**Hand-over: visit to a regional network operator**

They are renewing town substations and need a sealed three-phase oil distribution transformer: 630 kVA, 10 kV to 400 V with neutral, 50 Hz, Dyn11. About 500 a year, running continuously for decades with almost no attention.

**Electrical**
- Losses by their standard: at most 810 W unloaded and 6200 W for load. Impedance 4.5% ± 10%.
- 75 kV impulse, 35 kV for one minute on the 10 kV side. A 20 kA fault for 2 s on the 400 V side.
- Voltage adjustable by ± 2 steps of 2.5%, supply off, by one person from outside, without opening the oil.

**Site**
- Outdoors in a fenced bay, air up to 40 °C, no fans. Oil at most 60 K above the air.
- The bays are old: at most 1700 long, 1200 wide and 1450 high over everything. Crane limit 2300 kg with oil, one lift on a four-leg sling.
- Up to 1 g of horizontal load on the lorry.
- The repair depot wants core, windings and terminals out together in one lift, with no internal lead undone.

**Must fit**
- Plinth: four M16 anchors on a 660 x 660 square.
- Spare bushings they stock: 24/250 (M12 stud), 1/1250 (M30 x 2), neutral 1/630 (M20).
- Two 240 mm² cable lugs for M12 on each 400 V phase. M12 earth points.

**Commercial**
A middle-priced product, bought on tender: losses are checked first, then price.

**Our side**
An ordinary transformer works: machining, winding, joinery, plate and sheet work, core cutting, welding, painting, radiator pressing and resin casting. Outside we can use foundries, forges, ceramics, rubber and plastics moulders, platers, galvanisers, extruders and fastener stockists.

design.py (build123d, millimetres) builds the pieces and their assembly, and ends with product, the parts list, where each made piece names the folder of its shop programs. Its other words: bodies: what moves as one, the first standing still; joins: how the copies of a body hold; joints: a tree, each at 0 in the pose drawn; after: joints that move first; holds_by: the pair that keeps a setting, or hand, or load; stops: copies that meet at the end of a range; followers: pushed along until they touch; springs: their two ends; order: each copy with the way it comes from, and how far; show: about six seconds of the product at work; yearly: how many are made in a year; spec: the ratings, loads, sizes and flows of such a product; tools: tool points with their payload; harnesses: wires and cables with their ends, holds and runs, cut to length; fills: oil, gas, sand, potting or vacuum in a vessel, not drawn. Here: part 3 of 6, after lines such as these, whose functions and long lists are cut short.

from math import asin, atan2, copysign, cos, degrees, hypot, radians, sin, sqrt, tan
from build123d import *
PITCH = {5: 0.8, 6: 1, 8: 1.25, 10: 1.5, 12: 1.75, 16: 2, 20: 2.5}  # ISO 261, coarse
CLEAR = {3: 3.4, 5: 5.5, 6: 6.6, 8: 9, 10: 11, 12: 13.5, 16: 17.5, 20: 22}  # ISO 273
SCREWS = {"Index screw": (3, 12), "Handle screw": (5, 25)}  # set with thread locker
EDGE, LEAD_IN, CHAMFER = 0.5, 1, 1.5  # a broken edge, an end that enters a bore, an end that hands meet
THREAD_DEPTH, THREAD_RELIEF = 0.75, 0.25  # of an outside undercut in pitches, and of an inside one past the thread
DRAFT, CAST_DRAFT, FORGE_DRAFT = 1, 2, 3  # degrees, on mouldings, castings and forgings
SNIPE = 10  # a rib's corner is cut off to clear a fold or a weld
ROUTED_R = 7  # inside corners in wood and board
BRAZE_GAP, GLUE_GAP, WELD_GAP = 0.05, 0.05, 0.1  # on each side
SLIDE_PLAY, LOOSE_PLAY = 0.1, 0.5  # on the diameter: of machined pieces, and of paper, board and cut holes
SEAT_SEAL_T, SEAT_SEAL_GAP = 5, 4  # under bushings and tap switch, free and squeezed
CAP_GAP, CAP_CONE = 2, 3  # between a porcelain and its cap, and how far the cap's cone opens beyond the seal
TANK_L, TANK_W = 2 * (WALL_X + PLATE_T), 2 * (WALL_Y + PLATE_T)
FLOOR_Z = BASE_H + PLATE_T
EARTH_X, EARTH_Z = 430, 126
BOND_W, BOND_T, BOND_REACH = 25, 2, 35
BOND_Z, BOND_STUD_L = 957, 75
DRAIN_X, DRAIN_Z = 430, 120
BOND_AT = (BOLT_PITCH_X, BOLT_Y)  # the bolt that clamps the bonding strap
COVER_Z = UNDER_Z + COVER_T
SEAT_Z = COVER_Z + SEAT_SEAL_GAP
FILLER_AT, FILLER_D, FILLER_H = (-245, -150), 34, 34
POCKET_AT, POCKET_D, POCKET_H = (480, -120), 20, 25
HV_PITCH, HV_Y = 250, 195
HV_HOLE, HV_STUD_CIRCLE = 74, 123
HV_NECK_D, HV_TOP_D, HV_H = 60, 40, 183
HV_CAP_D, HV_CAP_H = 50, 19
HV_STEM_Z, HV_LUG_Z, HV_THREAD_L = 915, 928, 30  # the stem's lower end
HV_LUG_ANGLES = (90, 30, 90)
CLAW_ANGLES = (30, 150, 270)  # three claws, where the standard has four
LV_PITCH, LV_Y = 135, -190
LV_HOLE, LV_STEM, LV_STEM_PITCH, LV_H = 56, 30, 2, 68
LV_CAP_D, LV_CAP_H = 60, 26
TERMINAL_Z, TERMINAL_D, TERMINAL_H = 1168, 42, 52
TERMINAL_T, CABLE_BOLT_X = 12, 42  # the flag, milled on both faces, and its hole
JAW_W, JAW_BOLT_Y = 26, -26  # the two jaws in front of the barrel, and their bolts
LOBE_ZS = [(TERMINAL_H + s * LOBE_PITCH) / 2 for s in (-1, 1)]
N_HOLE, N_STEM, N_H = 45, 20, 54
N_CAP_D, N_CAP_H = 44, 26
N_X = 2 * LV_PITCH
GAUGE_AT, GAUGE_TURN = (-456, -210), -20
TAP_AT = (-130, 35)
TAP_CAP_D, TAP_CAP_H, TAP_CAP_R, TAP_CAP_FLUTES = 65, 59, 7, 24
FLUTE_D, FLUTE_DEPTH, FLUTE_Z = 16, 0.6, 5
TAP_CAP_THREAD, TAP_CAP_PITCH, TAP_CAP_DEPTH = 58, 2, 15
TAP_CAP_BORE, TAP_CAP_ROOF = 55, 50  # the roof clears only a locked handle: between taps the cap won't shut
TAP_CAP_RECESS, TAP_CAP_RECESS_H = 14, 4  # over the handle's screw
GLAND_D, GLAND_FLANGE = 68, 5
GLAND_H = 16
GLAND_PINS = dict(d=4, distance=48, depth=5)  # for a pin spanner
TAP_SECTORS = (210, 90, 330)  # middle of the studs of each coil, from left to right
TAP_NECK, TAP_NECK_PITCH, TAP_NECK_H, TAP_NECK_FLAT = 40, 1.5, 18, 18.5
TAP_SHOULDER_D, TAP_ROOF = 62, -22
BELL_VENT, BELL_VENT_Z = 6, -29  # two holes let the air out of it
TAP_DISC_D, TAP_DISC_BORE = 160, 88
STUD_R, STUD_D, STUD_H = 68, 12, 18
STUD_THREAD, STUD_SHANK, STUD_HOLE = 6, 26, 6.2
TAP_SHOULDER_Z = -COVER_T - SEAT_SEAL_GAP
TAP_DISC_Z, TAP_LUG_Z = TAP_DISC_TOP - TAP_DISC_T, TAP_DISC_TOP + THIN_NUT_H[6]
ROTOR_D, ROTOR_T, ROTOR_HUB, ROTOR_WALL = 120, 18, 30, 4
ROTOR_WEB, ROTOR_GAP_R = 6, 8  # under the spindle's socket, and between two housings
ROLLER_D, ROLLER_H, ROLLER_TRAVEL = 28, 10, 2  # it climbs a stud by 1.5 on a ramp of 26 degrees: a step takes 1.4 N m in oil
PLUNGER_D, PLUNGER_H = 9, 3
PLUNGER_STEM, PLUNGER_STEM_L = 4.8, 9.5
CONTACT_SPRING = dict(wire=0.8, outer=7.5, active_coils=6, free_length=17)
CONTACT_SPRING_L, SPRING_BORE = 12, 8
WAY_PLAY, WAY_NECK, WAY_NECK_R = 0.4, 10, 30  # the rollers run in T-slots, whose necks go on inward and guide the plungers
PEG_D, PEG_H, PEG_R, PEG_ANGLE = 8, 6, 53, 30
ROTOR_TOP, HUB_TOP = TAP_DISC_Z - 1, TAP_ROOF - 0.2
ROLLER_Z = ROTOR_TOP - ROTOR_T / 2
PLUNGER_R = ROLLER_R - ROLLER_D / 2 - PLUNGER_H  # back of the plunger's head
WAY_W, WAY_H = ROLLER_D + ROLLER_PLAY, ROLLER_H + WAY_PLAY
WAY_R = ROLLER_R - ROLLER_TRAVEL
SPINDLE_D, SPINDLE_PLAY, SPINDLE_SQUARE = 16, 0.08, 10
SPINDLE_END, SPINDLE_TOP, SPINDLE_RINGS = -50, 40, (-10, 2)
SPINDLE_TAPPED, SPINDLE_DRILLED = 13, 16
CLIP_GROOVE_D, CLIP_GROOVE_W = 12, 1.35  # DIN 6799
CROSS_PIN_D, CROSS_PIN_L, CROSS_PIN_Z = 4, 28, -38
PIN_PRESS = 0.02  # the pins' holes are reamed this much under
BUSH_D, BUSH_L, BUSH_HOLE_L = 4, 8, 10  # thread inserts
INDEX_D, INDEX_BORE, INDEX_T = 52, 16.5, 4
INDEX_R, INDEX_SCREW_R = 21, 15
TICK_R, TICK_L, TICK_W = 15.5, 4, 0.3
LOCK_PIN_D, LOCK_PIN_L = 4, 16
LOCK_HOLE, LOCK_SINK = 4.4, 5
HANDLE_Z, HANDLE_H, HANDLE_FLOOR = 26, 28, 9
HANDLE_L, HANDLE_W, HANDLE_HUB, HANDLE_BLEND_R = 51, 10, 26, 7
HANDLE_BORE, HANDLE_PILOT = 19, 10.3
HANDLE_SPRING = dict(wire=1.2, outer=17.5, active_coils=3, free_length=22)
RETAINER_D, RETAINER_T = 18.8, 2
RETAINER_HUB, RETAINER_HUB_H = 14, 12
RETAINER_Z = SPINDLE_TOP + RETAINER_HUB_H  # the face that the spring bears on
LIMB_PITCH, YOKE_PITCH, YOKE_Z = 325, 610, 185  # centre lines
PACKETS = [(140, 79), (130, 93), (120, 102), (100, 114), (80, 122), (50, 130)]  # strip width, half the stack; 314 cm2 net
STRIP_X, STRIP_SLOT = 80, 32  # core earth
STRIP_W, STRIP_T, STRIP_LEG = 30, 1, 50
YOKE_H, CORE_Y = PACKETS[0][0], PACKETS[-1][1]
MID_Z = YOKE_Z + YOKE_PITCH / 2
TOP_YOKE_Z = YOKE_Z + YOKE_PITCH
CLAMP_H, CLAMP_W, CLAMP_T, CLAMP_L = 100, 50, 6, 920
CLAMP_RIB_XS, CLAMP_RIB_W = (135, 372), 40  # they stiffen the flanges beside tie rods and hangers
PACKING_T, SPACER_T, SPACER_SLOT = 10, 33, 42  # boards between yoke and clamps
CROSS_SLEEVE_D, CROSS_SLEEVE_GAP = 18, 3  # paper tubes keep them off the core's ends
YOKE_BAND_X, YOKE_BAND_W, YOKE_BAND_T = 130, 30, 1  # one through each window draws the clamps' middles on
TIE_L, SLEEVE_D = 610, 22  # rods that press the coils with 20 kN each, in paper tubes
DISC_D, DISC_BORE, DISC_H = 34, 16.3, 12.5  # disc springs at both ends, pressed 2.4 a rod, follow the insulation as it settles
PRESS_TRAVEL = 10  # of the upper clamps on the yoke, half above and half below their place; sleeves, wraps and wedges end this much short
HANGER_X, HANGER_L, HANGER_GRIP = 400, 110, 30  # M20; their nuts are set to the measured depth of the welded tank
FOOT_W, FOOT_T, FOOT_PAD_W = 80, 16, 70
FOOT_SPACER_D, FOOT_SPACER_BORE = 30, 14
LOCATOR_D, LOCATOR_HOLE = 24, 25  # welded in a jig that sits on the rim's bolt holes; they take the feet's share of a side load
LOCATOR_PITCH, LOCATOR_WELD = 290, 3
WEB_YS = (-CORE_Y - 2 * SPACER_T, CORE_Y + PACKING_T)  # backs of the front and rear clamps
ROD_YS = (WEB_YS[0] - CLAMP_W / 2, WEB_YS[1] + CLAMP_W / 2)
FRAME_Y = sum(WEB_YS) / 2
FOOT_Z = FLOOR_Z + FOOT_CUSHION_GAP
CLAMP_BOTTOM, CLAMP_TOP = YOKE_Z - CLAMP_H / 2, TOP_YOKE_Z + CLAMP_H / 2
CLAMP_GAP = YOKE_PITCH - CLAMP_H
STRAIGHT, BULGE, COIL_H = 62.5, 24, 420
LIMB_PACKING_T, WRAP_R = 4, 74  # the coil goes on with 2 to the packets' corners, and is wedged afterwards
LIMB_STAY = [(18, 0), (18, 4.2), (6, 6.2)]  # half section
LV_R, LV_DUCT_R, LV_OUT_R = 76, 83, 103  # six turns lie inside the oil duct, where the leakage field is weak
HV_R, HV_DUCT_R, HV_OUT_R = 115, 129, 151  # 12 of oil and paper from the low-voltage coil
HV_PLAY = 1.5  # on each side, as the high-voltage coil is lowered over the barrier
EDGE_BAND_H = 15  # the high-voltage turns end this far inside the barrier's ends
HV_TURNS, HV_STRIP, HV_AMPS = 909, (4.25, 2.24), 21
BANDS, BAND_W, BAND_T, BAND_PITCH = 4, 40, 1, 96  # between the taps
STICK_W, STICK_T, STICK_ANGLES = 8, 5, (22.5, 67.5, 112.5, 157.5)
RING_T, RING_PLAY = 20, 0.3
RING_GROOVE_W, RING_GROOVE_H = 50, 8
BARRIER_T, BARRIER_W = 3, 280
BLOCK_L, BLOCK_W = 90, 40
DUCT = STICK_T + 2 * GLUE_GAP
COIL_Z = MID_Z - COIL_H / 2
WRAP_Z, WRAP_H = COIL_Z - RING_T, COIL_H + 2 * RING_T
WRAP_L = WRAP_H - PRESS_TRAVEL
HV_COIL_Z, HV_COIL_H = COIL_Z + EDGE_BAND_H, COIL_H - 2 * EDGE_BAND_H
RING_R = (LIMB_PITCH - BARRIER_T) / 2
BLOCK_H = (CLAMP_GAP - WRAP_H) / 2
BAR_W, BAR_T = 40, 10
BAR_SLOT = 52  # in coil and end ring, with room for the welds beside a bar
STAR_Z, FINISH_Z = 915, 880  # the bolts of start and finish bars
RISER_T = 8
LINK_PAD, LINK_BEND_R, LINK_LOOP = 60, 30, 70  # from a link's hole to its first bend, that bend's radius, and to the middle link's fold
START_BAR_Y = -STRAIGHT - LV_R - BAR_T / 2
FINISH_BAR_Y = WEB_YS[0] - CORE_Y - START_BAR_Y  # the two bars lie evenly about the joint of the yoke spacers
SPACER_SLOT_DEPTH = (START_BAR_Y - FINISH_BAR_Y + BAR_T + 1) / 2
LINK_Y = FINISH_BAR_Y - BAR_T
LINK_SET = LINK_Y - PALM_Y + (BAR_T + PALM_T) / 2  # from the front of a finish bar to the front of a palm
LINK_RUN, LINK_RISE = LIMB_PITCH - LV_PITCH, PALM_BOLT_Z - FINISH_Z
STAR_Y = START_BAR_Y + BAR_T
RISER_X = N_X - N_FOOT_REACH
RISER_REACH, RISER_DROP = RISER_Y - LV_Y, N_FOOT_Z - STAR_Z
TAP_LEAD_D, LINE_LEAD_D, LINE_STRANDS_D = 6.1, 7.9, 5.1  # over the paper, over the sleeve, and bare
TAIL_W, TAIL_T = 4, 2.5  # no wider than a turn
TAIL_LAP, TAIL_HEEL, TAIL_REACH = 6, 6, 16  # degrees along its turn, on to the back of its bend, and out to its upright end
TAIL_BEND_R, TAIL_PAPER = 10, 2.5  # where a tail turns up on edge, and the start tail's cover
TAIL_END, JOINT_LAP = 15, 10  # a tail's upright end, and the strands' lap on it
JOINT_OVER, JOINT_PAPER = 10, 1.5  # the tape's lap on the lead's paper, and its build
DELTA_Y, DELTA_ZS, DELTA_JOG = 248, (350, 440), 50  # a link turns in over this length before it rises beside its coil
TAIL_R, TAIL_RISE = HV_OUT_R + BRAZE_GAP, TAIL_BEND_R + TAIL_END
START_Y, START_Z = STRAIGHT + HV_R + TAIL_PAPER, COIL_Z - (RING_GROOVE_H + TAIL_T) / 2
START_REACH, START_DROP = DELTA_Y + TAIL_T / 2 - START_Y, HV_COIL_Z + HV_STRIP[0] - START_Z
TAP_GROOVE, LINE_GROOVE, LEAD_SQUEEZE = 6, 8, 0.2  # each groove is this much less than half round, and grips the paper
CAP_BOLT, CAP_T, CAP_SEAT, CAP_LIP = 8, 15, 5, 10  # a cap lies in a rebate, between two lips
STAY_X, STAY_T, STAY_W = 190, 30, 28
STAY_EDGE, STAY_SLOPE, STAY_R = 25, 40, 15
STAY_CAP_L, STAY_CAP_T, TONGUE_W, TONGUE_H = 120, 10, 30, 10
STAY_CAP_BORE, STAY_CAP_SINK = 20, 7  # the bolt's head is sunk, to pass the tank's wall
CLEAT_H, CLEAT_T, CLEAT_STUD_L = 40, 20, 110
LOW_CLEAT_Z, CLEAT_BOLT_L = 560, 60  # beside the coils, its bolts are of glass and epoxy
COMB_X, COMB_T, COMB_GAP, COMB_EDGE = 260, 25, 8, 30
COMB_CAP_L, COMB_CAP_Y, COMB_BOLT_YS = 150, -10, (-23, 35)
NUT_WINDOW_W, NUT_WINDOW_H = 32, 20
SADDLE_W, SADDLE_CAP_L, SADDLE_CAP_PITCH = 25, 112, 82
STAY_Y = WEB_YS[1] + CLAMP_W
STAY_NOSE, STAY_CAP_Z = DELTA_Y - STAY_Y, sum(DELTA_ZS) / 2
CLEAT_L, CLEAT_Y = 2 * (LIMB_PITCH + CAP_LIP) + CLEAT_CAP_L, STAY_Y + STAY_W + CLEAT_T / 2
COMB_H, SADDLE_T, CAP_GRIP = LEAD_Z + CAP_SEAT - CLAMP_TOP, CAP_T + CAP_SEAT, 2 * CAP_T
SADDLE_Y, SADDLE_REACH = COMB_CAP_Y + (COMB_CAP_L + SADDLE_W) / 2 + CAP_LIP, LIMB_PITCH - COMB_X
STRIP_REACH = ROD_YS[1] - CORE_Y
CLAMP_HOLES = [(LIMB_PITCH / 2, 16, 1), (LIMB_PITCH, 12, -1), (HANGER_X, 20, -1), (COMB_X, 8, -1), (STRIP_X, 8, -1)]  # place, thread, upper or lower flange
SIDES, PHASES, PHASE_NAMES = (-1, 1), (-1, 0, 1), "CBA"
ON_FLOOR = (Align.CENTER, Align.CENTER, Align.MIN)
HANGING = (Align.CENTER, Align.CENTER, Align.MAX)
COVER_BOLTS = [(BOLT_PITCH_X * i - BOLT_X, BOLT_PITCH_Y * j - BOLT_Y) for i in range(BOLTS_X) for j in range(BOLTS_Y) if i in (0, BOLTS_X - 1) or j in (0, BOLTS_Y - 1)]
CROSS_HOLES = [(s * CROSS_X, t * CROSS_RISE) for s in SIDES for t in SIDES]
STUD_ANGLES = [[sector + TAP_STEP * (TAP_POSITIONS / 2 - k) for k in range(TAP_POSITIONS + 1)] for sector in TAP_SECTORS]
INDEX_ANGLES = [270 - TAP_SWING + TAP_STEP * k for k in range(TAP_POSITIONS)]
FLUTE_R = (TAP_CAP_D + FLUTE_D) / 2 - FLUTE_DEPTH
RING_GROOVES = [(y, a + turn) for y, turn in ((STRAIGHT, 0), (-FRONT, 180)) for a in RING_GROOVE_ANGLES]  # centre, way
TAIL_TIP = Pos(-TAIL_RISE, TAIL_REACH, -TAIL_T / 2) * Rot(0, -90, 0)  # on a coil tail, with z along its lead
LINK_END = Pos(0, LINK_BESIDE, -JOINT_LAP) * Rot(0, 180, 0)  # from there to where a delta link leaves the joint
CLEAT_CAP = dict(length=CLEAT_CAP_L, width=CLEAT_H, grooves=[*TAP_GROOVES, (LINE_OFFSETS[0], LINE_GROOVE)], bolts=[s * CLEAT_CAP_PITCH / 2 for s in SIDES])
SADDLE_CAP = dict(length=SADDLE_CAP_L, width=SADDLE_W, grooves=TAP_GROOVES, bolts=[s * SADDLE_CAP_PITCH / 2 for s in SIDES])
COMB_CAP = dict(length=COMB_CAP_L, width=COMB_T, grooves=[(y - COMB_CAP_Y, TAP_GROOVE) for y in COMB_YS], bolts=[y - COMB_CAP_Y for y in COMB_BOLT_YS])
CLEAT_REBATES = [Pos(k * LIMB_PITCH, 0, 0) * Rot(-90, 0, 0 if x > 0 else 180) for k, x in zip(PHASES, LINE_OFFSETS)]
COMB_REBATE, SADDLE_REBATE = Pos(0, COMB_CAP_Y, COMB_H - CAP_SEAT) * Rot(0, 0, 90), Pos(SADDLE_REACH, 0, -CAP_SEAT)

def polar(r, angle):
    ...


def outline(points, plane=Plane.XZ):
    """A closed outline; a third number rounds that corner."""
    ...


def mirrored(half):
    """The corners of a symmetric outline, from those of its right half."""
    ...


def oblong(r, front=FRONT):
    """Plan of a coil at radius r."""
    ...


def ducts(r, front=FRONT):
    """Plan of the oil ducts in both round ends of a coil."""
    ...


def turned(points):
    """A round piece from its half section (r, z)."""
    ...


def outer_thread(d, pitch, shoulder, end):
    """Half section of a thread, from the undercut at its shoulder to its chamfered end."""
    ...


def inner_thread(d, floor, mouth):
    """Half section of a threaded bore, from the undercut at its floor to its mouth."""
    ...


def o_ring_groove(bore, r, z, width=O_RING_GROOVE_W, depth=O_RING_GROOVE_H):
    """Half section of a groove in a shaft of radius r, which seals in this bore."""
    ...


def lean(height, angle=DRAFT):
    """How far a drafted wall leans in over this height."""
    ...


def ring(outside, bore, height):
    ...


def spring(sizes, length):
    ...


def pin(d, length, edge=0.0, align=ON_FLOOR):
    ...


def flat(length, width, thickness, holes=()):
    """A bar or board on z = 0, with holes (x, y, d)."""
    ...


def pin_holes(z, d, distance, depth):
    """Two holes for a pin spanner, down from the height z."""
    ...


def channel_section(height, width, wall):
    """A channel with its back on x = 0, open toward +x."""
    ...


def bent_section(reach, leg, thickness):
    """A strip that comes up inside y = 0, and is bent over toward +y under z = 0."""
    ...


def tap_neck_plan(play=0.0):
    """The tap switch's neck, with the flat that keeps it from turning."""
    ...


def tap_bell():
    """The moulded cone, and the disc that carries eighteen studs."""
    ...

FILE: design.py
def make_tap_base():
    """Its neck goes up through the cover, and bears the spindle."""
    with BuildPart() as part:
        add(tap_bell())
        with BuildSketch(Plane.XY.offset(TAP_SHOULDER_Z)):
            add(tap_neck_plan())
        extrude(amount=TAP_NECK_H - TAP_SHOULDER_Z)
        chamfer(part.edges().group_by(Axis.Z)[-1].filter_by(GeomType.CIRCLE), LEAD_IN)
        Hole(SPINDLE_D / 2)
        with Locations(*[(s * INDEX_SCREW_R, 0, TAP_NECK_H) for s in SIDES]):
            Hole(BUSH_D / 2, BUSH_HOLE_L)
        with Locations((0, 0, BELL_VENT_Z)):
            Cylinder(BELL_VENT / 2, TAP_DISC_D, rotation=(0, 90, 0), mode=Mode.SUBTRACT)
    return part.part


def make_tap_gasket():
    return ring(TAP_SHOULDER_D, TAP_NECK + LOOSE_PLAY, SEAT_SEAL_T)


def make_tap_gland():
    """The nut that holds the switch in the cover: M40 x 1.5 inside, M58 x 2 for the cap."""
    r, bore = GLAND_D / 2, TAP_NECK / 2
    with BuildPart() as part:
        revolve(outline([(bore, 0), (r, 0), (r, GLAND_FLANGE, LEAD_IN), *outer_thread(TAP_CAP_THREAD, TAP_CAP_PITCH, GLAND_FLANGE, GLAND_H), (bore, GLAND_H)]), Axis.Z)
        add(pin_holes(GLAND_H, **GLAND_PINS), mode=Mode.SUBTRACT)
    return part.part


def make_tap_cap():
    r, room, recess, top = TAP_CAP_D / 2, TAP_CAP_BORE / 2, TAP_CAP_RECESS / 2, TAP_CAP_ROOF + TAP_CAP_RECESS_H
    with BuildPart() as part:
        outside = [(r - EDGE, 0), (r, EDGE), (r, TAP_CAP_H, TAP_CAP_R), (0, TAP_CAP_H)]
        roof = [(0, top), (recess, top), (recess, TAP_CAP_ROOF), (room, TAP_CAP_ROOF, CHAMFER)]
        revolve(outline(outside + roof + [(room, TAP_CAP_DEPTH), *inner_thread(TAP_CAP_THREAD, TAP_CAP_DEPTH, 0)]), Axis.Z)
        with BuildSketch(Plane.XY.offset(FLUTE_Z)):
            with PolarLocations(FLUTE_R, TAP_CAP_FLUTES, 180 / TAP_CAP_FLUTES):
                Circle(FLUTE_D / 2)
        extrude(amount=TAP_CAP_H, mode=Mode.SUBTRACT)
    return part.part


def make_tap_stud():
    """A fixed contact, with an M6 shank; its lug lies between two nuts, so no plastic is in that joint."""
    with BuildPart() as part:
        Cylinder(STUD_D / 2, STUD_H, align=HANGING)
        chamfer(part.edges().sort_by(Axis.Z)[0], CHAMFER)
        Cylinder(STUD_THREAD / 2, STUD_SHANK, align=ON_FLOOR)
        chamfer(part.edges().sort_by(Axis.Z)[-1], THREAD_DEPTH * PITCH[STUD_THREAD])
    return part.part


def roller_way():
    """The T-slot for a roller, open toward +x, and the bore for its spring."""
    with BuildPart() as room:
        with BuildSketch(Plane.XY.offset(ROLLER_Z)):
            SlotCenterPoint((ROTOR_D / 2, 0), (WAY_R, 0), WAY_W)
        extrude(amount=WAY_H / 2, both=True)
        with Locations((PLUNGER_R - CONTACT_SPRING_L, 0, ROLLER_Z)):
            Cylinder(SPRING_BORE / 2, CONTACT_SPRING_L, rotation=(0, 90, 0), align=ON_FLOOR)
    return room.part


def rotor_body():
    """Hollow shaft, and a drive plate with three housings under it and the stop peg on it."""
    r, hub, bore, bottom, web = ROTOR_D / 2, ROTOR_HUB / 2, SPINDLE_D / 2 - EDGE, ROTOR_TOP - ROTOR_T, SPINDLE_END - ROTOR_WEB
    with BuildPart() as part:
        cored = [(0, web), (bore - lean(web - bottom), web, CHAMFER), (bore, bottom)]
        outside = [(r - lean(ROTOR_T), bottom, LEAD_IN), (r, ROTOR_TOP), (hub + lean(HUB_TOP - ROTOR_TOP), ROTOR_TOP, ROTOR_WALL), (hub, HUB_TOP, LEAD_IN)]
        revolve(outline(cored + outside + [(bore, HUB_TOP), (bore - lean(HUB_TOP - SPINDLE_END), SPINDLE_END), (0, SPINDLE_END)]), Axis.Z)
        apex = (ROLLER_D / 2 + ROTOR_WALL) / sin(radians(60))
        gap = outline([(apex, 0, ROTOR_GAP_R), *[(apex + r, s * r * tan(radians(60))) for s in SIDES]], Plane.XY)
        for sector in TAP_SECTORS:
            extrude(Pos(0, 0, bottom) * Rot(0, 0, sector + 60) * gap, ROTOR_T - ROTOR_WALL, taper=DRAFT, mode=Mode.SUBTRACT)
            with BuildSketch(Plane.XY.offset(bottom)):
                SlotCenterPoint(polar(r, sector), polar(WAY_NECK_R, sector), WAY_NECK)
            extrude(amount=ROTOR_T - ROTOR_WALL, taper=DRAFT, mode=Mode.SUBTRACT)
        with Locations((*polar(PEG_R, PEG_ANGLE), ROTOR_TOP)):
            Cone(PEG_D / 2, PEG_D / 2 - lean(PEG_H), PEG_H, align=ON_FLOOR)
    return part.part


def make_tap_rotor():
    with BuildPart() as part:
        add(rotor_body())
        for sector in TAP_SECTORS:
            add(roller_way(), rotation=(0, 0, sector), mode=Mode.SUBTRACT)
        with Locations((0, 0, HUB_TOP)):
            Hole(SPINDLE_D / 2, HUB_TOP - SPINDLE_END)
        with Locations((0, 0, CROSS_PIN_Z)):
            Cylinder(CROSS_PIN_D / 2, 2 * ROTOR_HUB, rotation=(90, 0, 0), mode=Mode.SUBTRACT)
    return part.part


def make_thread_insert():
    with BuildPart() as part:
        Cylinder(BUSH_D / 2, BUSH_L, align=HANGING)
        Hole(SCREWS["Index screw"][0] / 2)
    return part.part


def make_contact_roller():
    return pin(ROLLER_D, ROLLER_H, CHAMFER, Align.CENTER)


def make_contact_plunger():
    stem, head = PLUNGER_STEM / 2, PLUNGER_D / 2
    return turned([(0, -PLUNGER_STEM_L), (stem, -PLUNGER_STEM_L), (stem, 0), (head, 0), (head, PLUNGER_H), (0, PLUNGER_H)])


def make_contact_spring():
    """12 N on the roller."""
    return spring(CONTACT_SPRING, CONTACT_SPRING_L)


def make_tap_spindle():
    """Two O-ring grooves, a groove for the clip, and a square for the handle."""
    r, clip, screw = (SPINDLE_D - SPINDLE_PLAY) / 2, TAP_NECK_H + INDEX_T, SCREWS["Handle screw"][0]
    with BuildPart() as part:
        section = [(0, SPINDLE_END), (r - LEAD_IN, SPINDLE_END), (r, SPINDLE_END + LEAD_IN)]
        for z in SPINDLE_RINGS:
            section += o_ring_groove(SPINDLE_D, r, z)
        section += [(r, clip), (CLIP_GROOVE_D / 2, clip), (CLIP_GROOVE_D / 2, clip + CLIP_GROOVE_W), (r, clip + CLIP_GROOVE_W)]
        revolve(outline(section + [(r, HANDLE_Z - LEAD_IN), (r - EDGE, HANDLE_Z), (0, HANDLE_Z)]), Axis.Z)
        with BuildSketch(Plane.XY.offset(HANDLE_Z)):
            RectangleRounded(SPINDLE_SQUARE - SLIDE_PLAY, SPINDLE_SQUARE - SLIDE_PLAY, LEAD_IN)
        extrude(amount=SPINDLE_TOP - HANDLE_Z)
        with Locations((0, 0, SPINDLE_TOP)):
            Hole(screw / 2, SPINDLE_TAPPED)
            Hole((screw - PITCH[screw]) / 2, SPINDLE_DRILLED)
        with Locations((0, 0, CROSS_PIN_Z)):
            Cylinder((CROSS_PIN_D - PIN_PRESS) / 2, 2 * SPINDLE_D, rotation=(90, 0, 0), mode=Mode.SUBTRACT)
    return part.part


def make_index_plate():
    """One countersunk hole and one engraved tick for each tap position."""
    with BuildPart() as part:
        add(ring(INDEX_D, INDEX_BORE, INDEX_T))
        with Locations(*[(*polar(INDEX_R, a), INDEX_T) for a in INDEX_ANGLES]):
            CounterSinkHole(LOCK_HOLE / 2, LOCK_SINK / 2, counter_sink_angle=90)
        with Locations(*[(s * INDEX_SCREW_R, 0) for s in SIDES]):
            Hole(CLEAR[3] / 2)
        with BuildSketch(Plane.XY.offset(INDEX_T)):
            with Locations(*[Rot(0, 0, a) * Pos(TICK_R, 0) for a in INDEX_ANGLES]):
                Rectangle(TICK_L, TICK_W)
        extrude(amount=-TICK_W, mode=Mode.SUBTRACT)
    return part.part


def handle_plan():
    with BuildSketch() as plan:
        Circle(HANDLE_HUB / 2)
        SlotOverall(HANDLE_L, HANDLE_W, rotation=90)
        fillet([v for v in plan.vertices() if HANDLE_W / 2 < abs(v.Y) < HANDLE_HUB / 2], HANDLE_BLEND_R)
    return plan.sketch

def make_tap_handle():
    """A wing knob that slides on the square below and on the retainer's rim above; the wing toward -y carries the lock pin."""
    with BuildPart() as part:
        extrude(handle_plan(), HANDLE_H)
        Box(SPINDLE_SQUARE, SPINDLE_SQUARE, HANDLE_H, align=ON_FLOOR, mode=Mode.SUBTRACT)
        with Locations((0, 0, HANDLE_H)):
            CounterBoreHole(HANDLE_PILOT / 2, HANDLE_BORE / 2, HANDLE_H - HANDLE_FLOOR)
        with Locations((0, -INDEX_R)):
            Hole((LOCK_PIN_D - PIN_PRESS) / 2)
    return part.part


def make_handle_spring():
    """7 N down, 14 N lifted."""
    return spring(HANDLE_SPRING, RETAINER_Z - HANDLE_Z - HANDLE_FLOOR)


def make_handle_retainer():
    """Its hub stops the handle's lift; its rim seats the spring and guides the handle's bore."""
    bore, hub, rim, top = CLEAR[5] / 2, RETAINER_HUB / 2, RETAINER_D / 2, RETAINER_HUB_H + RETAINER_T
    return turned([(bore, 0), (hub, 0), (hub, RETAINER_HUB_H), (rim, RETAINER_HUB_H), (rim, top), (bore, top)])


# ======== Core and frame


def laminated(strip):
    """A stepped stack along y; strip(h) is the mitred outline of a lamination of half width h."""
    with BuildPart() as part:
        for width, depth in PACKETS:
            extrude(outline(strip(width / 2)), depth, both=True)
    return part.part


def make_yoke():
    return laminated(lambda h: [(-LIMB_PITCH - h, -h), (LIMB_PITCH + h, -h), (LIMB_PITCH - h, h), (h, h), (0, 0), (-h, h), (h - LIMB_PITCH, h)])


def make_outer_limb():
    z = YOKE_PITCH / 2
    return laminated(lambda h: [(h, -z - h), (h, z + h), (-h, z - h), (-h, h - z)])


def make_centre_limb():
    z = YOKE_PITCH / 2
    return laminated(lambda h: [(0, -z), (h, h - z), (h, z - h), (0, z), (-h, z - h), (-h, h - z)])


def make_yoke_clamp():
    """Its back on x = 0; the upper flange faces the coils. Until the cover is on, the hangers' holes take eye bolts."""
    with BuildPart() as part:
        extrude(channel_section(CLAMP_H, CLAMP_W, CLAMP_T), CLAMP_L / 2, both=True)
        with BuildSketch(Plane.YZ):
            with Locations(*CROSS_HOLES):
                Circle(CLEAR[12] / 2)
        extrude(amount=CLAMP_T, mode=Mode.SUBTRACT)
        for y, d, side in CLAMP_HOLES:
            with Locations(*[(CLAMP_W / 2, s * y) for s in SIDES]):
                Cylinder(CLEAR[d] / 2, CLAMP_H, align=ON_FLOOR if side > 0 else HANGING, mode=Mode.SUBTRACT)
    return part.part


def make_clamp_rib():
    """Welded into the channel, from flange to flange."""
    h, edge = CLAMP_H / 2 - CLAMP_T, CLAMP_T + CLAMP_RIB_W
    half = [(CLAMP_T, SNIPE - h), (CLAMP_T + SNIPE, -h), (edge, -h)]
    with BuildPart() as part:
        extrude(outline(half + [(x, -z) for x, z in reversed(half)]), CLAMP_T / 2, both=True)
    return part.part


def make_yoke_band():
    """Resin-coated glass tape, wound round the yoke and both clamps to 6 kN a side.
    The upper ones go on after the coils are dried and pressed again; their free runs then give as the clamps settle."""
    half = [(WEB_YS[0] - CLAMP_W, CLAMP_H / 2), *[(s * PACKETS[0][1], YOKE_H / 2) for s in SIDES], (WEB_YS[1] + CLAMP_W, CLAMP_H / 2)]
    with BuildPart() as part:
        with BuildSketch(Plane.YZ):
            inside = Polygon(*[(y, -z) for y, z in half], *reversed(half), align=None)
            offset(amount=YOKE_BAND_T)
            add(inside, mode=Mode.SUBTRACT)
        extrude(amount=YOKE_BAND_W / 2, both=True)
    return part.part


def strip_notch():
    with BuildSketch(Plane.XZ) as sketch:
        with Locations((STRIP_X, CLAMP_H / 2)):
            SlotCenterToCenter(STRIP_SLOT, 2 * ROUTED_R)
    return sketch.sketch


def clamp_board(thickness):
    """Insulates the whole back of a clamp, and hangs on its four rods."""
    with BuildPart() as part:
        with BuildSketch(Plane.XZ):
            Rectangle(CLAMP_L, CLAMP_H)
            with Locations(*CROSS_HOLES):
                Circle(CLEAR[12] / 2, mode=Mode.SUBTRACT)
        extrude(amount=-thickness)
    return part.part


def make_yoke_packing():
    """Between yoke and rear clamp, with a recess for the earth strip and a notch for its bend."""
    with BuildPart() as part:
        add(clamp_board(PACKING_T))
        with Locations((STRIP_X, 0)):
            Box(STRIP_SLOT, 2 * STRIP_T, CLAMP_H, mode=Mode.SUBTRACT)
        extrude(strip_notch(), -PACKING_T, mode=Mode.SUBTRACT)
    return part.part


def make_yoke_spacer():
    """Two, face to face, stand the front clamp off the yoke and brace the coil bars in their grooves."""
    with BuildPart() as part:
        add(clamp_board(SPACER_T))
        with GridLocations(LIMB_PITCH, 0, 3, 1):
            Box(SPACER_SLOT, 2 * SPACER_SLOT_DEPTH, CLAMP_H, mode=Mode.SUBTRACT)
    return part.part


def make_core_foot():
    span = ROD_YS[1] - ROD_YS[0]
    return flat(FOOT_W, span + CLAMP_W, FOOT_T, [(0, s * pitch / 2, d) for pitch, d in ((span, 12), (LOCATOR_PITCH, LOCATOR_HOLE)) for s in SIDES])


def make_foot_spacer():
    return ring(FOOT_SPACER_D, FOOT_SPACER_BORE, CLAMP_BOTTOM - FOOT_Z - FOOT_T)


def make_foot_pad():
    return flat(FOOT_PAD_W, 2 * PACKETS[0][1], YOKE_Z - YOKE_H / 2 - FOOT_Z - FOOT_T)


def make_cross_sleeve():
    """Shorter than the stack is deep, so that the clamps bear on the yoke."""
    return ring(CROSS_SLEEVE_D, 12 + LOOSE_PLAY, 2 * CORE_Y - CROSS_SLEEVE_GAP)


def make_rod_sleeve():
    return ring(SLEEVE_D, 16 + LOOSE_PLAY, CLAMP_GAP - PRESS_TRAVEL)


def make_tie_spring():
    return ring(DISC_D, DISC_BORE, DISC_H)


def make_earth_strip():
    # its leg is pinched between the outer laminations, and is drawn on the last one
    with BuildPart() as part:
        extrude(bent_section(STRIP_REACH + STRIP_W / 2, STRIP_LEG, STRIP_T), STRIP_W / 2, both=True)
        with Locations((0, STRIP_REACH)):
            Hole(CLEAR[8] / 2)
    return part.part


# ======== Coils and insulation


def sleeve(outside, inside, height):
    with BuildPart() as part:
        extrude(outside, height)
        extrude(inside, height, mode=Mode.SUBTRACT)
    return part.part


def make_limb_wrap():
    return sleeve(oblong(LV_R, STRAIGHT), oblong(WRAP_R, STRAIGHT), WRAP_L)


def make_limb_packing():
    """Between the limb and a straight side of its coil, which a short circuit presses inward."""
    return flat(LIMB_PACKING_T, 2 * STRAIGHT, WRAP_L)


def make_limb_stay():
    """A bevelled strip, driven in between the limb's last packet and the round end of its coil."""
    with BuildPart() as part:
        extrude(outline(mirrored(LIMB_STAY), Plane.XY), WRAP_L)
    return part.part


def make_lv_coil():
    """20 turns of 410 x 0.9 foil: 231 V, 909 A. The bars lie inside its first turn and outside its last, 29 apart: 22 of turns, and the duct."""
    with BuildPart() as part:
        add(sleeve(oblong(LV_OUT_R), oblong(LV_R, STRAIGHT), COIL_H))
        extrude(ducts(LV_DUCT_R, STRAIGHT + BULGE / 2), COIL_H, mode=Mode.SUBTRACT)
        with Locations((0, START_BAR_Y + BAR_T / 2), (0, FINISH_BAR_Y - BAR_T / 2)):
            Box(BAR_SLOT, 2 * BAR_T, COIL_H, align=ON_FLOOR, mode=Mode.SUBTRACT)
    return part.part


def make_main_barrier():
    """Wrapped on the sticks round the low-voltage coil."""
    return sleeve(oblong(HV_R - HV_PLAY), oblong(LV_OUT_R + DUCT), COIL_H)


def hv_build(height):
    """Five layers inside the oil duct, and six outside it."""
    with BuildPart() as part:
        add(sleeve(oblong(HV_OUT_R), oblong(HV_R), height))
        extrude(ducts(HV_DUCT_R), height, mode=Mode.SUBTRACT)
    return part.part


def make_hv_coil():
    """Enamelled strip, 10 kV, 21 A: 823 turns in ten layers, and 86 with the taps in the outer one, which put 823, 844, 866, 888 or all 909 to use."""
    with BuildPart() as part:
        add(hv_build(HV_COIL_H))
        with Locations((0, START_Y + TAIL_T / 2)):  # the start tail lies on the back of the first turn
            Box(TAIL_W + 2 * BRAZE_GAP, TAIL_T + 2 * BRAZE_GAP, HV_STRIP[0], align=ON_FLOOR, mode=Mode.SUBTRACT)
    return part.part


def make_edge_band():
    """Paper strips, wound in at both ends of every layer; the start tail comes down through their notch in its sleeve."""
    with BuildPart() as part:
        add(hv_build(EDGE_BAND_H))
        with Locations((0, START_Y)):
            Box(TAIL_W + 2 * (TAIL_PAPER + GLUE_GAP), 2 * (TAIL_T + TAIL_PAPER + GLUE_GAP), EDGE_BAND_H, align=ON_FLOOR, mode=Mode.SUBTRACT)
    return part.part


def make_coil_band():
    """Resin-coated glass tape, which binds the outer layer of turns."""
    return sleeve(oblong(HV_OUT_R + BAND_T), oblong(HV_OUT_R), BAND_W)


def make_duct_stick():
    return flat(STICK_T, STICK_W, COIL_H)


def make_end_ring():
    """Bears on both windings with its top face; oil reaches every channel of the ducts through its grooves."""
    with BuildPart() as part:
        add(sleeve(oblong(RING_R), oblong(LV_R + RING_PLAY, STRAIGHT), RING_T))
        with BuildSketch():
            RectangleRounded(BAR_SLOT, BAR_T / 2 + 1 - FINISH_BAR_Y, ROUTED_R, align=(Align.CENTER, Align.MAX))
        extrude(amount=RING_T, mode=Mode.SUBTRACT)
        with BuildSketch(Plane.XY.offset(RING_T)):
            for y, angle in RING_GROOVES:
                with Locations((0, y)):
                    Rectangle(2 * RING_R, RING_GROOVE_W, angle, align=(Align.MIN, Align.CENTER))
        extrude(amount=-RING_GROOVE_H, mode=Mode.SUBTRACT)
    return part.part


def make_coil_block():
    return flat(BLOCK_W, BLOCK_L, BLOCK_H)


def make_phase_barrier():
    return flat(BARRIER_T, BARRIER_W, WRAP_H)


# ======== Bars and leads


def copper_bar(length, holes):
    """A 40 x 10 bar along z; its last hole lies half a width from its end, at z = length."""
    with BuildPart() as part:
        with BuildSketch(Plane.XZ):
            with Locations((0, length / 2)):
                Rectangle(BAR_W, length + BAR_W)
            with Locations(*[(0, z) for z in holes]):
                Circle(CLEAR[12] / 2, mode=Mode.SUBTRACT)
        extrude(amount=BAR_T / 2, both=True)
    return part.part


def make_start_bar():
    length = STAR_Z - COIL_Z - BAR_W / 2
    return copper_bar(length, [length])


def make_finish_bar():
    length = FINISH_Z - COIL_Z - BAR_W / 2
    return copper_bar(length, [length])


def make_star_bar():
    return copper_bar(2 * LIMB_PITCH, [0, LIMB_PITCH, LIMB_PITCH + RISER_X, 2 * LIMB_PITCH])


def make_phase_link():
    """Loose copper foils, pressed solid at both ends: misfit, heat and fault forces don't reach the porcelain."""
    span = hypot(LINK_RUN, LINK_RISE)
    middle = [(-BAR_W / 2, 0), (LINK_PAD, 0, LINK_BEND_R), (span - LINK_PAD, -LINK_SET, LINK_BEND_R), (span + BAR_W / 2, -LINK_SET)]
    with BuildPart() as part:
        extrude(outline([(x, y + s * BAR_T / 2, *r) for s in SIDES for x, y, *r in middle[::-s]], Plane.XY), BAR_W / 2, both=True)
        with Locations((0, 0), (span, -LINK_SET)):
            Cylinder(CLEAR[12] / 2, BAR_T, rotation=(90, 0, 0), mode=Mode.SUBTRACT)
    return part.part


def make_middle_link():
    """The same foils, folded back on themselves, since the middle palm stands right over its bar."""
    w = BAR_W / 2
    with BuildPart() as part:
        with BuildSketch(Plane.XY.offset(LINK_RISE / 2)):
            with Locations((LINK_LOOP, -LINK_SET / 2)):
                Circle((LINK_SET + BAR_T) / 2)
                Circle((LINK_SET - BAR_T) / 2, mode=Mode.SUBTRACT)
                Rectangle(LINK_LOOP, LINK_LOOP, align=(Align.MIN, Align.CENTER), mode=Mode.INTERSECT)
        extrude(amount=w, both=True)
        for y, z in ((0, 0), (LINK_SET, LINK_RISE)):
            with BuildSketch(Plane.XZ.offset(y)):
                Polygon((-w, z - w), (w, z - w), (LINK_LOOP, LINK_RISE / 2 - w), (LINK_LOOP, LINK_RISE / 2 + w), (w, z + w), (-w, z + w), align=None)
                with Locations((0, z)):
                    Circle(CLEAR[12] / 2, mode=Mode.SUBTRACT)
            extrude(amount=BAR_T / 2, both=True)
    return part.part


def make_neutral_riser():
    """Of foils like the links, from the star bar to the neutral stem's foot."""
    with BuildPart() as part:
        extrude(bent_section(RISER_REACH + BAR_W / 2, RISER_DROP + BAR_W / 2, RISER_T), BAR_W / 2, both=True)
        with Locations((0, RISER_REACH)):
            Hole(CLEAR[12] / 2)
        with Locations((0, 0, -RISER_DROP)):
            Cylinder(CLEAR[12] / 2, 2 * RISER_T, rotation=(90, 0, 0), mode=Mode.SUBTRACT)
    return part.part


def coil_tail(reach, leg):
    with BuildPart() as part:
        extrude(bent_section(reach, leg, TAIL_T), TAIL_W / 2, both=True)
    return part.part


def make_coil_tail():
    """Curved to its own turn of the outer layer and brazed along it, it stands straight out and crosses no other turn.
    Its end turns up in line with its lead, and leaves 14 to the coil for brazing tongs and a heat shield."""
    with BuildPart() as part:
        add(coil_tail(TAIL_REACH - TAIL_BEND_R, TAIL_HEEL))
        revolve(part.faces().sort_by(Axis.Z)[0], Axis((0, -TAIL_R, -TAIL_HEEL), (-1, 0, 0)), TAIL_LAP)
        revolve(part.faces().sort_by(Axis.Y)[-1], Axis((-TAIL_BEND_R, TAIL_REACH - TAIL_BEND_R, 0), (0, 0, 1)), 90)
        extrude(part.faces().sort_by(Axis.X)[0], TAIL_END)
    return part.part


def make_start_tail():
    """Brazed to the first turn of the innermost layer; it goes down through the edge band, out in a groove of the end ring, and up to its link."""
    with BuildPart() as part:
        add(coil_tail(START_REACH / 2, START_DROP))
        with Locations((0, START_REACH)):
            add(coil_tail(START_REACH / 2, TAIL_RISE), rotation=(0, 0, 180))
    return part.part


def make_tail_sleeve():
    """Crepe paper round the start tail, unbroken from the first turn, past the barrier's end and round both bends to the joint with its link."""
    outer, inner, turn, end = TAIL_PAPER, TAIL_T + TAIL_PAPER, START_Z - HV_COIL_Z, TAIL_END - TAIL_RISE
    with BuildPart() as part:
        inside = [(inner, turn), (inner, -inner), (START_REACH - inner, -inner), (START_REACH - inner, end)]
        outside = [(START_REACH + outer, end), (START_REACH + outer, outer, TAIL_T + inner), (-outer, outer, TAIL_T + inner), (-outer, turn)]
        extrude(outline(inside + outside, Plane.YZ), TAIL_W / 2 + TAIL_PAPER, both=True)
        add(make_start_tail(), mode=Mode.SUBTRACT)
    return part.part


def joint_room(d):
    """For a lead and its strands, which lie on the tail up to its tip on z = 0."""
    with BuildPart() as room:
        with Locations((0, 0, JOINT_OVER)):
            Cylinder(d / 2 + GLUE_GAP, JOINT_LAP + JOINT_OVER, align=HANGING)
    return room.part


def joint_wrap(d):
    """Crepe paper, taped from the tail over the brazed joint and on along the lead."""
    with BuildPart() as part:
        with Locations((0, 0, -TAIL_END)):
            add(pin(d + 2 * JOINT_PAPER, TAIL_END + JOINT_OVER, EDGE))
        add(joint_room(d), mode=Mode.SUBTRACT)
        Box(TAIL_T, TAIL_W, TAIL_END, align=HANGING, mode=Mode.SUBTRACT)
    return part.part


def make_tap_wrap():
    return joint_wrap(TAP_LEAD_D)


def make_start_wrap():
    return joint_wrap(LINE_LEAD_D)


def make_line_wrap():
    """It also takes in the delta link, which comes up from below and is brazed in the same heat."""
    with BuildPart() as part:
        add(joint_wrap(LINE_LEAD_D))
        with Locations(LINK_END * Pos(0, 0, -JOINT_LAP - JOINT_PAPER)):
            add(pin(LINE_LEAD_D + 2 * JOINT_PAPER, JOINT_PAPER + JOINT_LAP + JOINT_OVER, EDGE))
        with Locations(Location(), LINK_END):
            add(joint_room(LINE_LEAD_D), mode=Mode.SUBTRACT)
        add(TAIL_TIP.inverse() * make_coil_tail(), mode=Mode.SUBTRACT)
    return part.part


def lead_grooves(grooves, width, z):
    """Grooves along y, with their centres at the height z; their mouths are eased with sandpaper."""
    with BuildPart() as room:
        for x, d in grooves:
            with Locations((x, 0, z)):
                Cylinder(d / 2, width, rotation=(90, 0, 0))
    return room.part


def lead_cap(thickness, length, width, grooves, bolts):
    """Its grooved face lies on z = 0. Bolted down on the wood, it squeezes the leads' paper and can't crush it."""
    with BuildPart() as part:
        add(flat(length, width, thickness, [(x, 0, CLEAR[CAP_BOLT]) for x in bolts]))
        add(lead_grooves(grooves, width, -LEAD_SQUEEZE), mode=Mode.SUBTRACT)
    return part.part


def cap_rebate(length, width, grooves, bolts):
    """The room for a cap, and for the leads and bolts under it."""
    with BuildPart() as room:
        Box(length + LOOSE_PLAY, width, CAP_T, align=ON_FLOOR)
        add(lead_grooves(grooves, width, LEAD_SQUEEZE))
        with Locations(*[(x, 0) for x in bolts]):
            Cylinder(CLEAR[CAP_BOLT] / 2, CAP_T, align=HANGING)
    return room.part


def stay_slot():
    with BuildSketch(Plane.XZ) as sketch:
        with Locations((0, -YOKE_PITCH / 2)):
            SlotCenterToCenter(PRESS_TRAVEL, CLEAR[10], rotation=90)
    return sketch.sketch


def tongue(y, z, height):
    """Corners of the tongue on a stay's cap, or of its recess in the nose."""
    w = TONGUE_W / 2
    return [(y, z - w - height, ROUTED_R), (y - height, z - w, ROUTED_R), (y - height, z + w, ROUTED_R), (y, z + w + height, ROUTED_R)]


def stay_outline():
    end, low, high = (YOKE_PITCH + CLAMP_H) / 2, DELTA_ZS[0] - MID_Z - STAY_EDGE, DELTA_ZS[-1] - MID_Z + STAY_EDGE
    nose = [(STAY_NOSE, low, STAY_R), *tongue(STAY_NOSE, STAY_CAP_Z - MID_Z, TONGUE_H), (STAY_NOSE, high, STAY_R)]
    return outline([(0, -end), (STAY_W, -end), (STAY_W, low - STAY_SLOPE, STAY_R), *nose, (STAY_W, high + STAY_SLOPE, STAY_R), (STAY_W, end), (0, end)], Plane.YZ)


def make_lead_stay():
    """An upright across both rear clamps, slotted so that they can close on the coils; the delta links lie across its nose."""
    with BuildPart() as part:
        extrude(stay_outline(), STAY_T / 2, both=True)
        with Locations(*[(0, STAY_NOSE + LEAD_SQUEEZE, z - MID_Z) for z in DELTA_ZS]):
            Cylinder(LINE_GROOVE / 2, STAY_T, rotation=(0, 90, 0), mode=Mode.SUBTRACT)
        with Locations((0, 0, STAY_CAP_Z - MID_Z)):
            Cylinder(CLEAR[CAP_BOLT] / 2, 2 * STAY_NOSE, rotation=(90, 0, 0), mode=Mode.SUBTRACT)
        with Locations((0, 0, YOKE_PITCH / 2), (0, 0, LOW_CLEAT_Z - MID_Z)):
            Cylinder(CLEAR[10] / 2, 2 * STAY_W, rotation=(90, 0, 0), mode=Mode.SUBTRACT)
        extrude(stay_slot(), -STAY_W, mode=Mode.SUBTRACT)
    return part.part


def stay_cap_outline():
    end = STAY_CAP_L / 2
    return outline([(0, -end), *tongue(0, 0, TONGUE_H - LOOSE_PLAY), (0, end), (STAY_CAP_T, end, ROUTED_R), (STAY_CAP_T, -end, ROUTED_R)][::-1], Plane.YZ)


def make_stay_cap():
    """Grips two delta links with one bolt between them; its tongue keeps it from turning."""
    with BuildPart() as part:
        extrude(stay_cap_outline(), STAY_T / 2, both=True)
        with Locations(*[(0, -LEAD_SQUEEZE, z - STAY_CAP_Z) for z in DELTA_ZS]):
            Cylinder(LINE_GROOVE / 2, STAY_T, rotation=(0, 90, 0), mode=Mode.SUBTRACT)
        with Locations(Plane.ZX.offset(STAY_CAP_T)):
            CounterBoreHole(CLEAR[CAP_BOLT] / 2, STAY_CAP_BORE / 2, STAY_CAP_SINK)
    return part.part


def make_lead_cleat():
    """Keeps eighteen tap leads and three line leads or links apart; each phase has its own cap."""
    with BuildPart() as part:
        Box(CLEAT_L, CLEAT_T, CLEAT_H)
        with Locations(*CLEAT_REBATES):
            add(cap_rebate(**CLEAT_CAP), mode=Mode.SUBTRACT)
        with Locations(*[(s * STAY_X, 0) for s in SIDES]):
            Cylinder(CLEAR[10] / 2, CLEAT_T, rotation=(90, 0, 0), mode=Mode.SUBTRACT)
    return part.part


def make_cleat_cap():
    return lead_cap(CLEAT_T / 2, **CLEAT_CAP)


def comb_outline():
    yoke, front, rear = (YOKE_H - CLAMP_H) / 2 + COMB_GAP, COMB_CAP_Y - COMB_CAP_L / 2 - CAP_LIP, SADDLE_Y + SADDLE_W / 2 + CAP_LIP
    underside = [(front, COMB_H - COMB_EDGE, ROUTED_R), (-2 * COMB_EDGE, yoke, ROUTED_R), (CORE_Y - yoke, yoke, ROUTED_R), (CORE_Y, 0), (STAY_Y, 0)]
    return outline(underside + [(STAY_Y, COMB_EDGE), (WEB_YS[1], COMB_EDGE, ROUTED_R), (rear, COMB_H, CHAMFER), (front, COMB_H, CHAMFER)], Plane.YZ)


def nut_windows():
    with BuildSketch(Plane.YZ) as sketch:
        with Locations(*[(y, COMB_H - CAP_SEAT - CAP_T) for y in COMB_BOLT_YS], (SADDLE_Y, COMB_H - CAP_GRIP)):
            RectangleRounded(NUT_WINDOW_W, NUT_WINDOW_H, ROUTED_R, align=(Align.CENTER, Align.MAX))
    return sketch.sketch


def make_lead_comb():
    """Bolted on the upper rear clamp, it carries a saddle and six tap leads over the yoke, and stands clear of it so that the clamp can sink."""
    with BuildPart() as part:
        extrude(comb_outline(), COMB_T / 2, both=True)
        extrude(nut_windows(), COMB_T / 2, both=True, mode=Mode.SUBTRACT)
        with Locations(COMB_REBATE):
            add(cap_rebate(**COMB_CAP), mode=Mode.SUBTRACT)
        with Locations((0, SADDLE_Y, COMB_H)):
            Box(COMB_T, SADDLE_W + LOOSE_PLAY, SADDLE_T, align=HANGING, mode=Mode.SUBTRACT)
            Hole(CLEAR[CAP_BOLT] / 2, CAP_GRIP)
        with Locations((0, ROD_YS[1], COMB_EDGE)):
            Hole(CLEAR[8] / 2)
    return part.part


def make_comb_cap():
    return lead_cap(CAP_T, **COMB_CAP)


def make_lead_saddle():
    """Housed in a comb, it reaches out under the tap leads of an outer coil, between cleat and comb."""
    with BuildPart() as part:
        with Locations((-COMB_T / 2, 0)):
            Box(SADDLE_REACH + (COMB_T + SADDLE_CAP_L) / 2 + CAP_LIP, SADDLE_W, SADDLE_T, align=(Align.MIN, Align.CENTER, Align.MAX))
        with Locations(SADDLE_REBATE):
            add(cap_rebate(**SADDLE_CAP), mode=Mode.SUBTRACT)
        Hole(CLEAR[CAP_BOLT] / 2)
    return part.part


def make_saddle_cap():
    return lead_cap(CAP_T, **SADDLE_CAP)


# ======== Where the copies stand

HALF, FLIP, OVER = Rot(0, 0, 180), Rot(180, 0, 0), Rot(0, 180, 0)
TO_FRONT, TO_REAR, TO_RIGHT = Rot(90, 0, 0), Rot(-90, 0, 0), Rot(0, 90, 0)  # where a piece's z then points
BOTH, ENDS = (Location(), HALF), (Rot(0, 0, -90), Rot(0, 0, 90))
LIMBS = [Pos(k * LIMB_PITCH, 0, 0) for k in PHASES]
HV_AXES = [Pos(k * HV_PITCH, HV_Y, 0) for k in PHASES]
LV_AXES = [Pos(k * LV_PITCH, LV_Y, 0) for k in PHASES]
N_AXIS = [Pos(N_X, LV_Y, 0)]
GAUGE_AXIS = [Pos(*GAUGE_AT) * Rot(0, 0, GAUGE_TURN)]
TAP_AXIS, FILLER_AXIS, POCKET_AXIS = ([Pos(*at, COVER_Z)] for at in (TAP_AT, FILLER_AT, POCKET_AT))
DRAIN_AXIS = [Pos(DRAIN_X, TANK_W / 2, DRAIN_Z) * TO_REAR]
EARTH_SEATS = [turn * Pos(EARTH_X, -TANK_W / 2, EARTH_Z) * TO_FRONT for turn in BOTH]
LOCATORS = [Pos(s * LIMB_PITCH, FRAME_Y + t * LOCATOR_PITCH / 2, FLOOR_Z) for s in SIDES for t in SIDES]
BOLT_AXES = [Pos(x, y) for x, y in COVER_BOLTS]
BOLT_SEATS = [Pos(*at, COVER_Z + (BOND_T if at == BOND_AT else 0)) for at in COVER_BOLTS]
BOND_SEAT = [Pos(*BOND_AT) * Pos(0, BOND_REACH, BOND_Z) * TO_REAR]
CLAW_SEATS = [axis * Rot(0, 0, a) * Pos(HV_STUD_CIRCLE / 2, 0, COVER_Z) for axis in HV_AXES for a in CLAW_ANGLES]
LINE_LUGS = [axis * Pos(0, 0, HV_LUG_Z) * Rot(0, 0, a) for axis, a in zip(HV_AXES, HV_LUG_ANGLES)]
TERMINAL_SEATS = [axis * Pos(-JAW_W / 2, JAW_BOLT_Y, TERMINAL_Z + z) * HALF * TO_RIGHT for axis in LV_AXES for z in LOBE_ZS]
CABLE_SEATS = [axis * Pos(CABLE_BOLT_X, -TERMINAL_T / 2, TERMINAL_Z + TERMINAL_H / 2) * TO_FRONT for axis in LV_AXES]
STUD_SEATS = [TAP_AXIS[0] * Rot(0, 0, a) * Pos(STUD_R, 0, TAP_LUG_Z) for angles in STUD_ANGLES for a in angles]
BRIDGES = [TAP_AXIS[0] * Pos(0, 0, ROLLER_Z) * Rot(0, 0, sector) for sector in TAP_SECTORS]
CLAMPS = [Pos(0, y, z) * over * turn for z, over in ((YOKE_Z, Location()), (TOP_YOKE_Z, OVER)) for y, turn in zip(WEB_YS, ENDS)]
CROSS_SEATS = [Pos(x, WEB_YS[1] + CLAMP_T, z + rise) * TO_REAR for z in (YOKE_Z, TOP_YOKE_Z) for x, rise in CROSS_HOLES]
TIE_SEATS = [Pos(s * LIMB_PITCH / 2, y, MID_Z + CLAMP_GAP / 2 + CLAMP_T) for y in ROD_YS for s in SIDES]
HANGER_SEATS = [Pos(s * HANGER_X, y, CLAMP_TOP) for y in ROD_YS for s in SIDES]
FOOT_SEATS = [Pos(s * LIMB_PITCH, y, CLAMP_BOTTOM + CLAMP_T) for y in ROD_YS for s in SIDES]
STRIP_SEAT = [Pos(STRIP_X, ROD_YS[1], CLAMP_TOP + STRIP_T)]
COMB_SEATS = [Pos(s * COMB_X, ROD_YS[1], CLAMP_TOP + COMB_EDGE) for s in SIDES]
STAY_SEATS = [Pos(s * STAY_X, STAY_Y + STAY_W, YOKE_Z) * TO_REAR for s in SIDES]
CLEAT_SEATS = [Pos(s * STAY_X, CLEAT_Y + CLEAT_T / 2, TOP_YOKE_Z) * TO_REAR for s in SIDES]
LOW_CLEAT_SEATS = [Pos(0, 0, LOW_CLEAT_Z - TOP_YOKE_Z) * seat for seat in CLEAT_SEATS]
STARTS = [limb * Pos(0, START_Y, START_Z) * OVER for limb in LIMBS]
CLEATS = [Pos(0, CLEAT_Y, z) for z in (TOP_YOKE_Z, LOW_CLEAT_Z)]
COMBS = [Pos(s * COMB_X, 0, CLAMP_TOP) for s in SIDES]
SADDLES = [comb * Pos(0, SADDLE_Y, COMB_H) * turn for comb, turn in zip(COMBS, reversed(BOTH))]
CLEAT_CAPS = [cleat * rebate for cleat in CLEATS for rebate in CLEAT_REBATES]
COMB_CAPS, SADDLE_CAPS = [comb * COMB_REBATE for comb in COMBS], [saddle * SADDLE_REBATE for saddle in SADDLES]
STAY_CAPS = [Pos(s * STAY_X, DELTA_Y, STAY_CAP_Z) for s in SIDES]
CLEAT_CAP_SEATS = [cap * Pos(x, 0, CLEAT_T / 2) for cap in CLEAT_CAPS for x in CLEAT_CAP["bolts"]]
STAY_CAP_SEATS = [cap * Pos(0, STAY_CAP_T - STAY_CAP_SINK, 0) * TO_REAR for cap in STAY_CAPS]

CAP_SEATS = SADDLES + [cap * Pos(x, 0, CAP_T) for caps, sizes in ((SADDLE_CAPS, SADDLE_CAP), (COMB_CAPS, COMB_CAP)) for cap in caps for x in sizes["bolts"]]
CROSS_GRIP, TIE_GRIP = WEB_YS[1] - WEB_YS[0] + 2 * CLAMP_T, CLAMP_GAP + 2 * CLAMP_T
HV_NUT_Z, LV_NUT_Z, N_NUT_Z = (SEAT_Z + body + CAP_GAP + cap for body, cap in ((HV_H, HV_CAP_H), (LV_H, LV_CAP_H), (N_H, N_CAP_H)))
# Bolted laps of the bars, each with its grip: four on the star bar, three on finish bars, three on palms, one on the neutral's foot
LAPS = [(limb * Pos(0, START_BAR_Y - BAR_T / 2, STAR_Z) * TO_FRONT, 2 * BAR_T) for limb in LIMBS]
LAPS += [(Pos(RISER_X, STAR_Y - BAR_T / 2, STAR_Z) * TO_FRONT, BAR_T + RISER_T)]
LAPS += [(limb * Pos(0, LINK_Y - BAR_T / 2, FINISH_Z) * TO_FRONT, 2 * BAR_T) for limb in LIMBS]
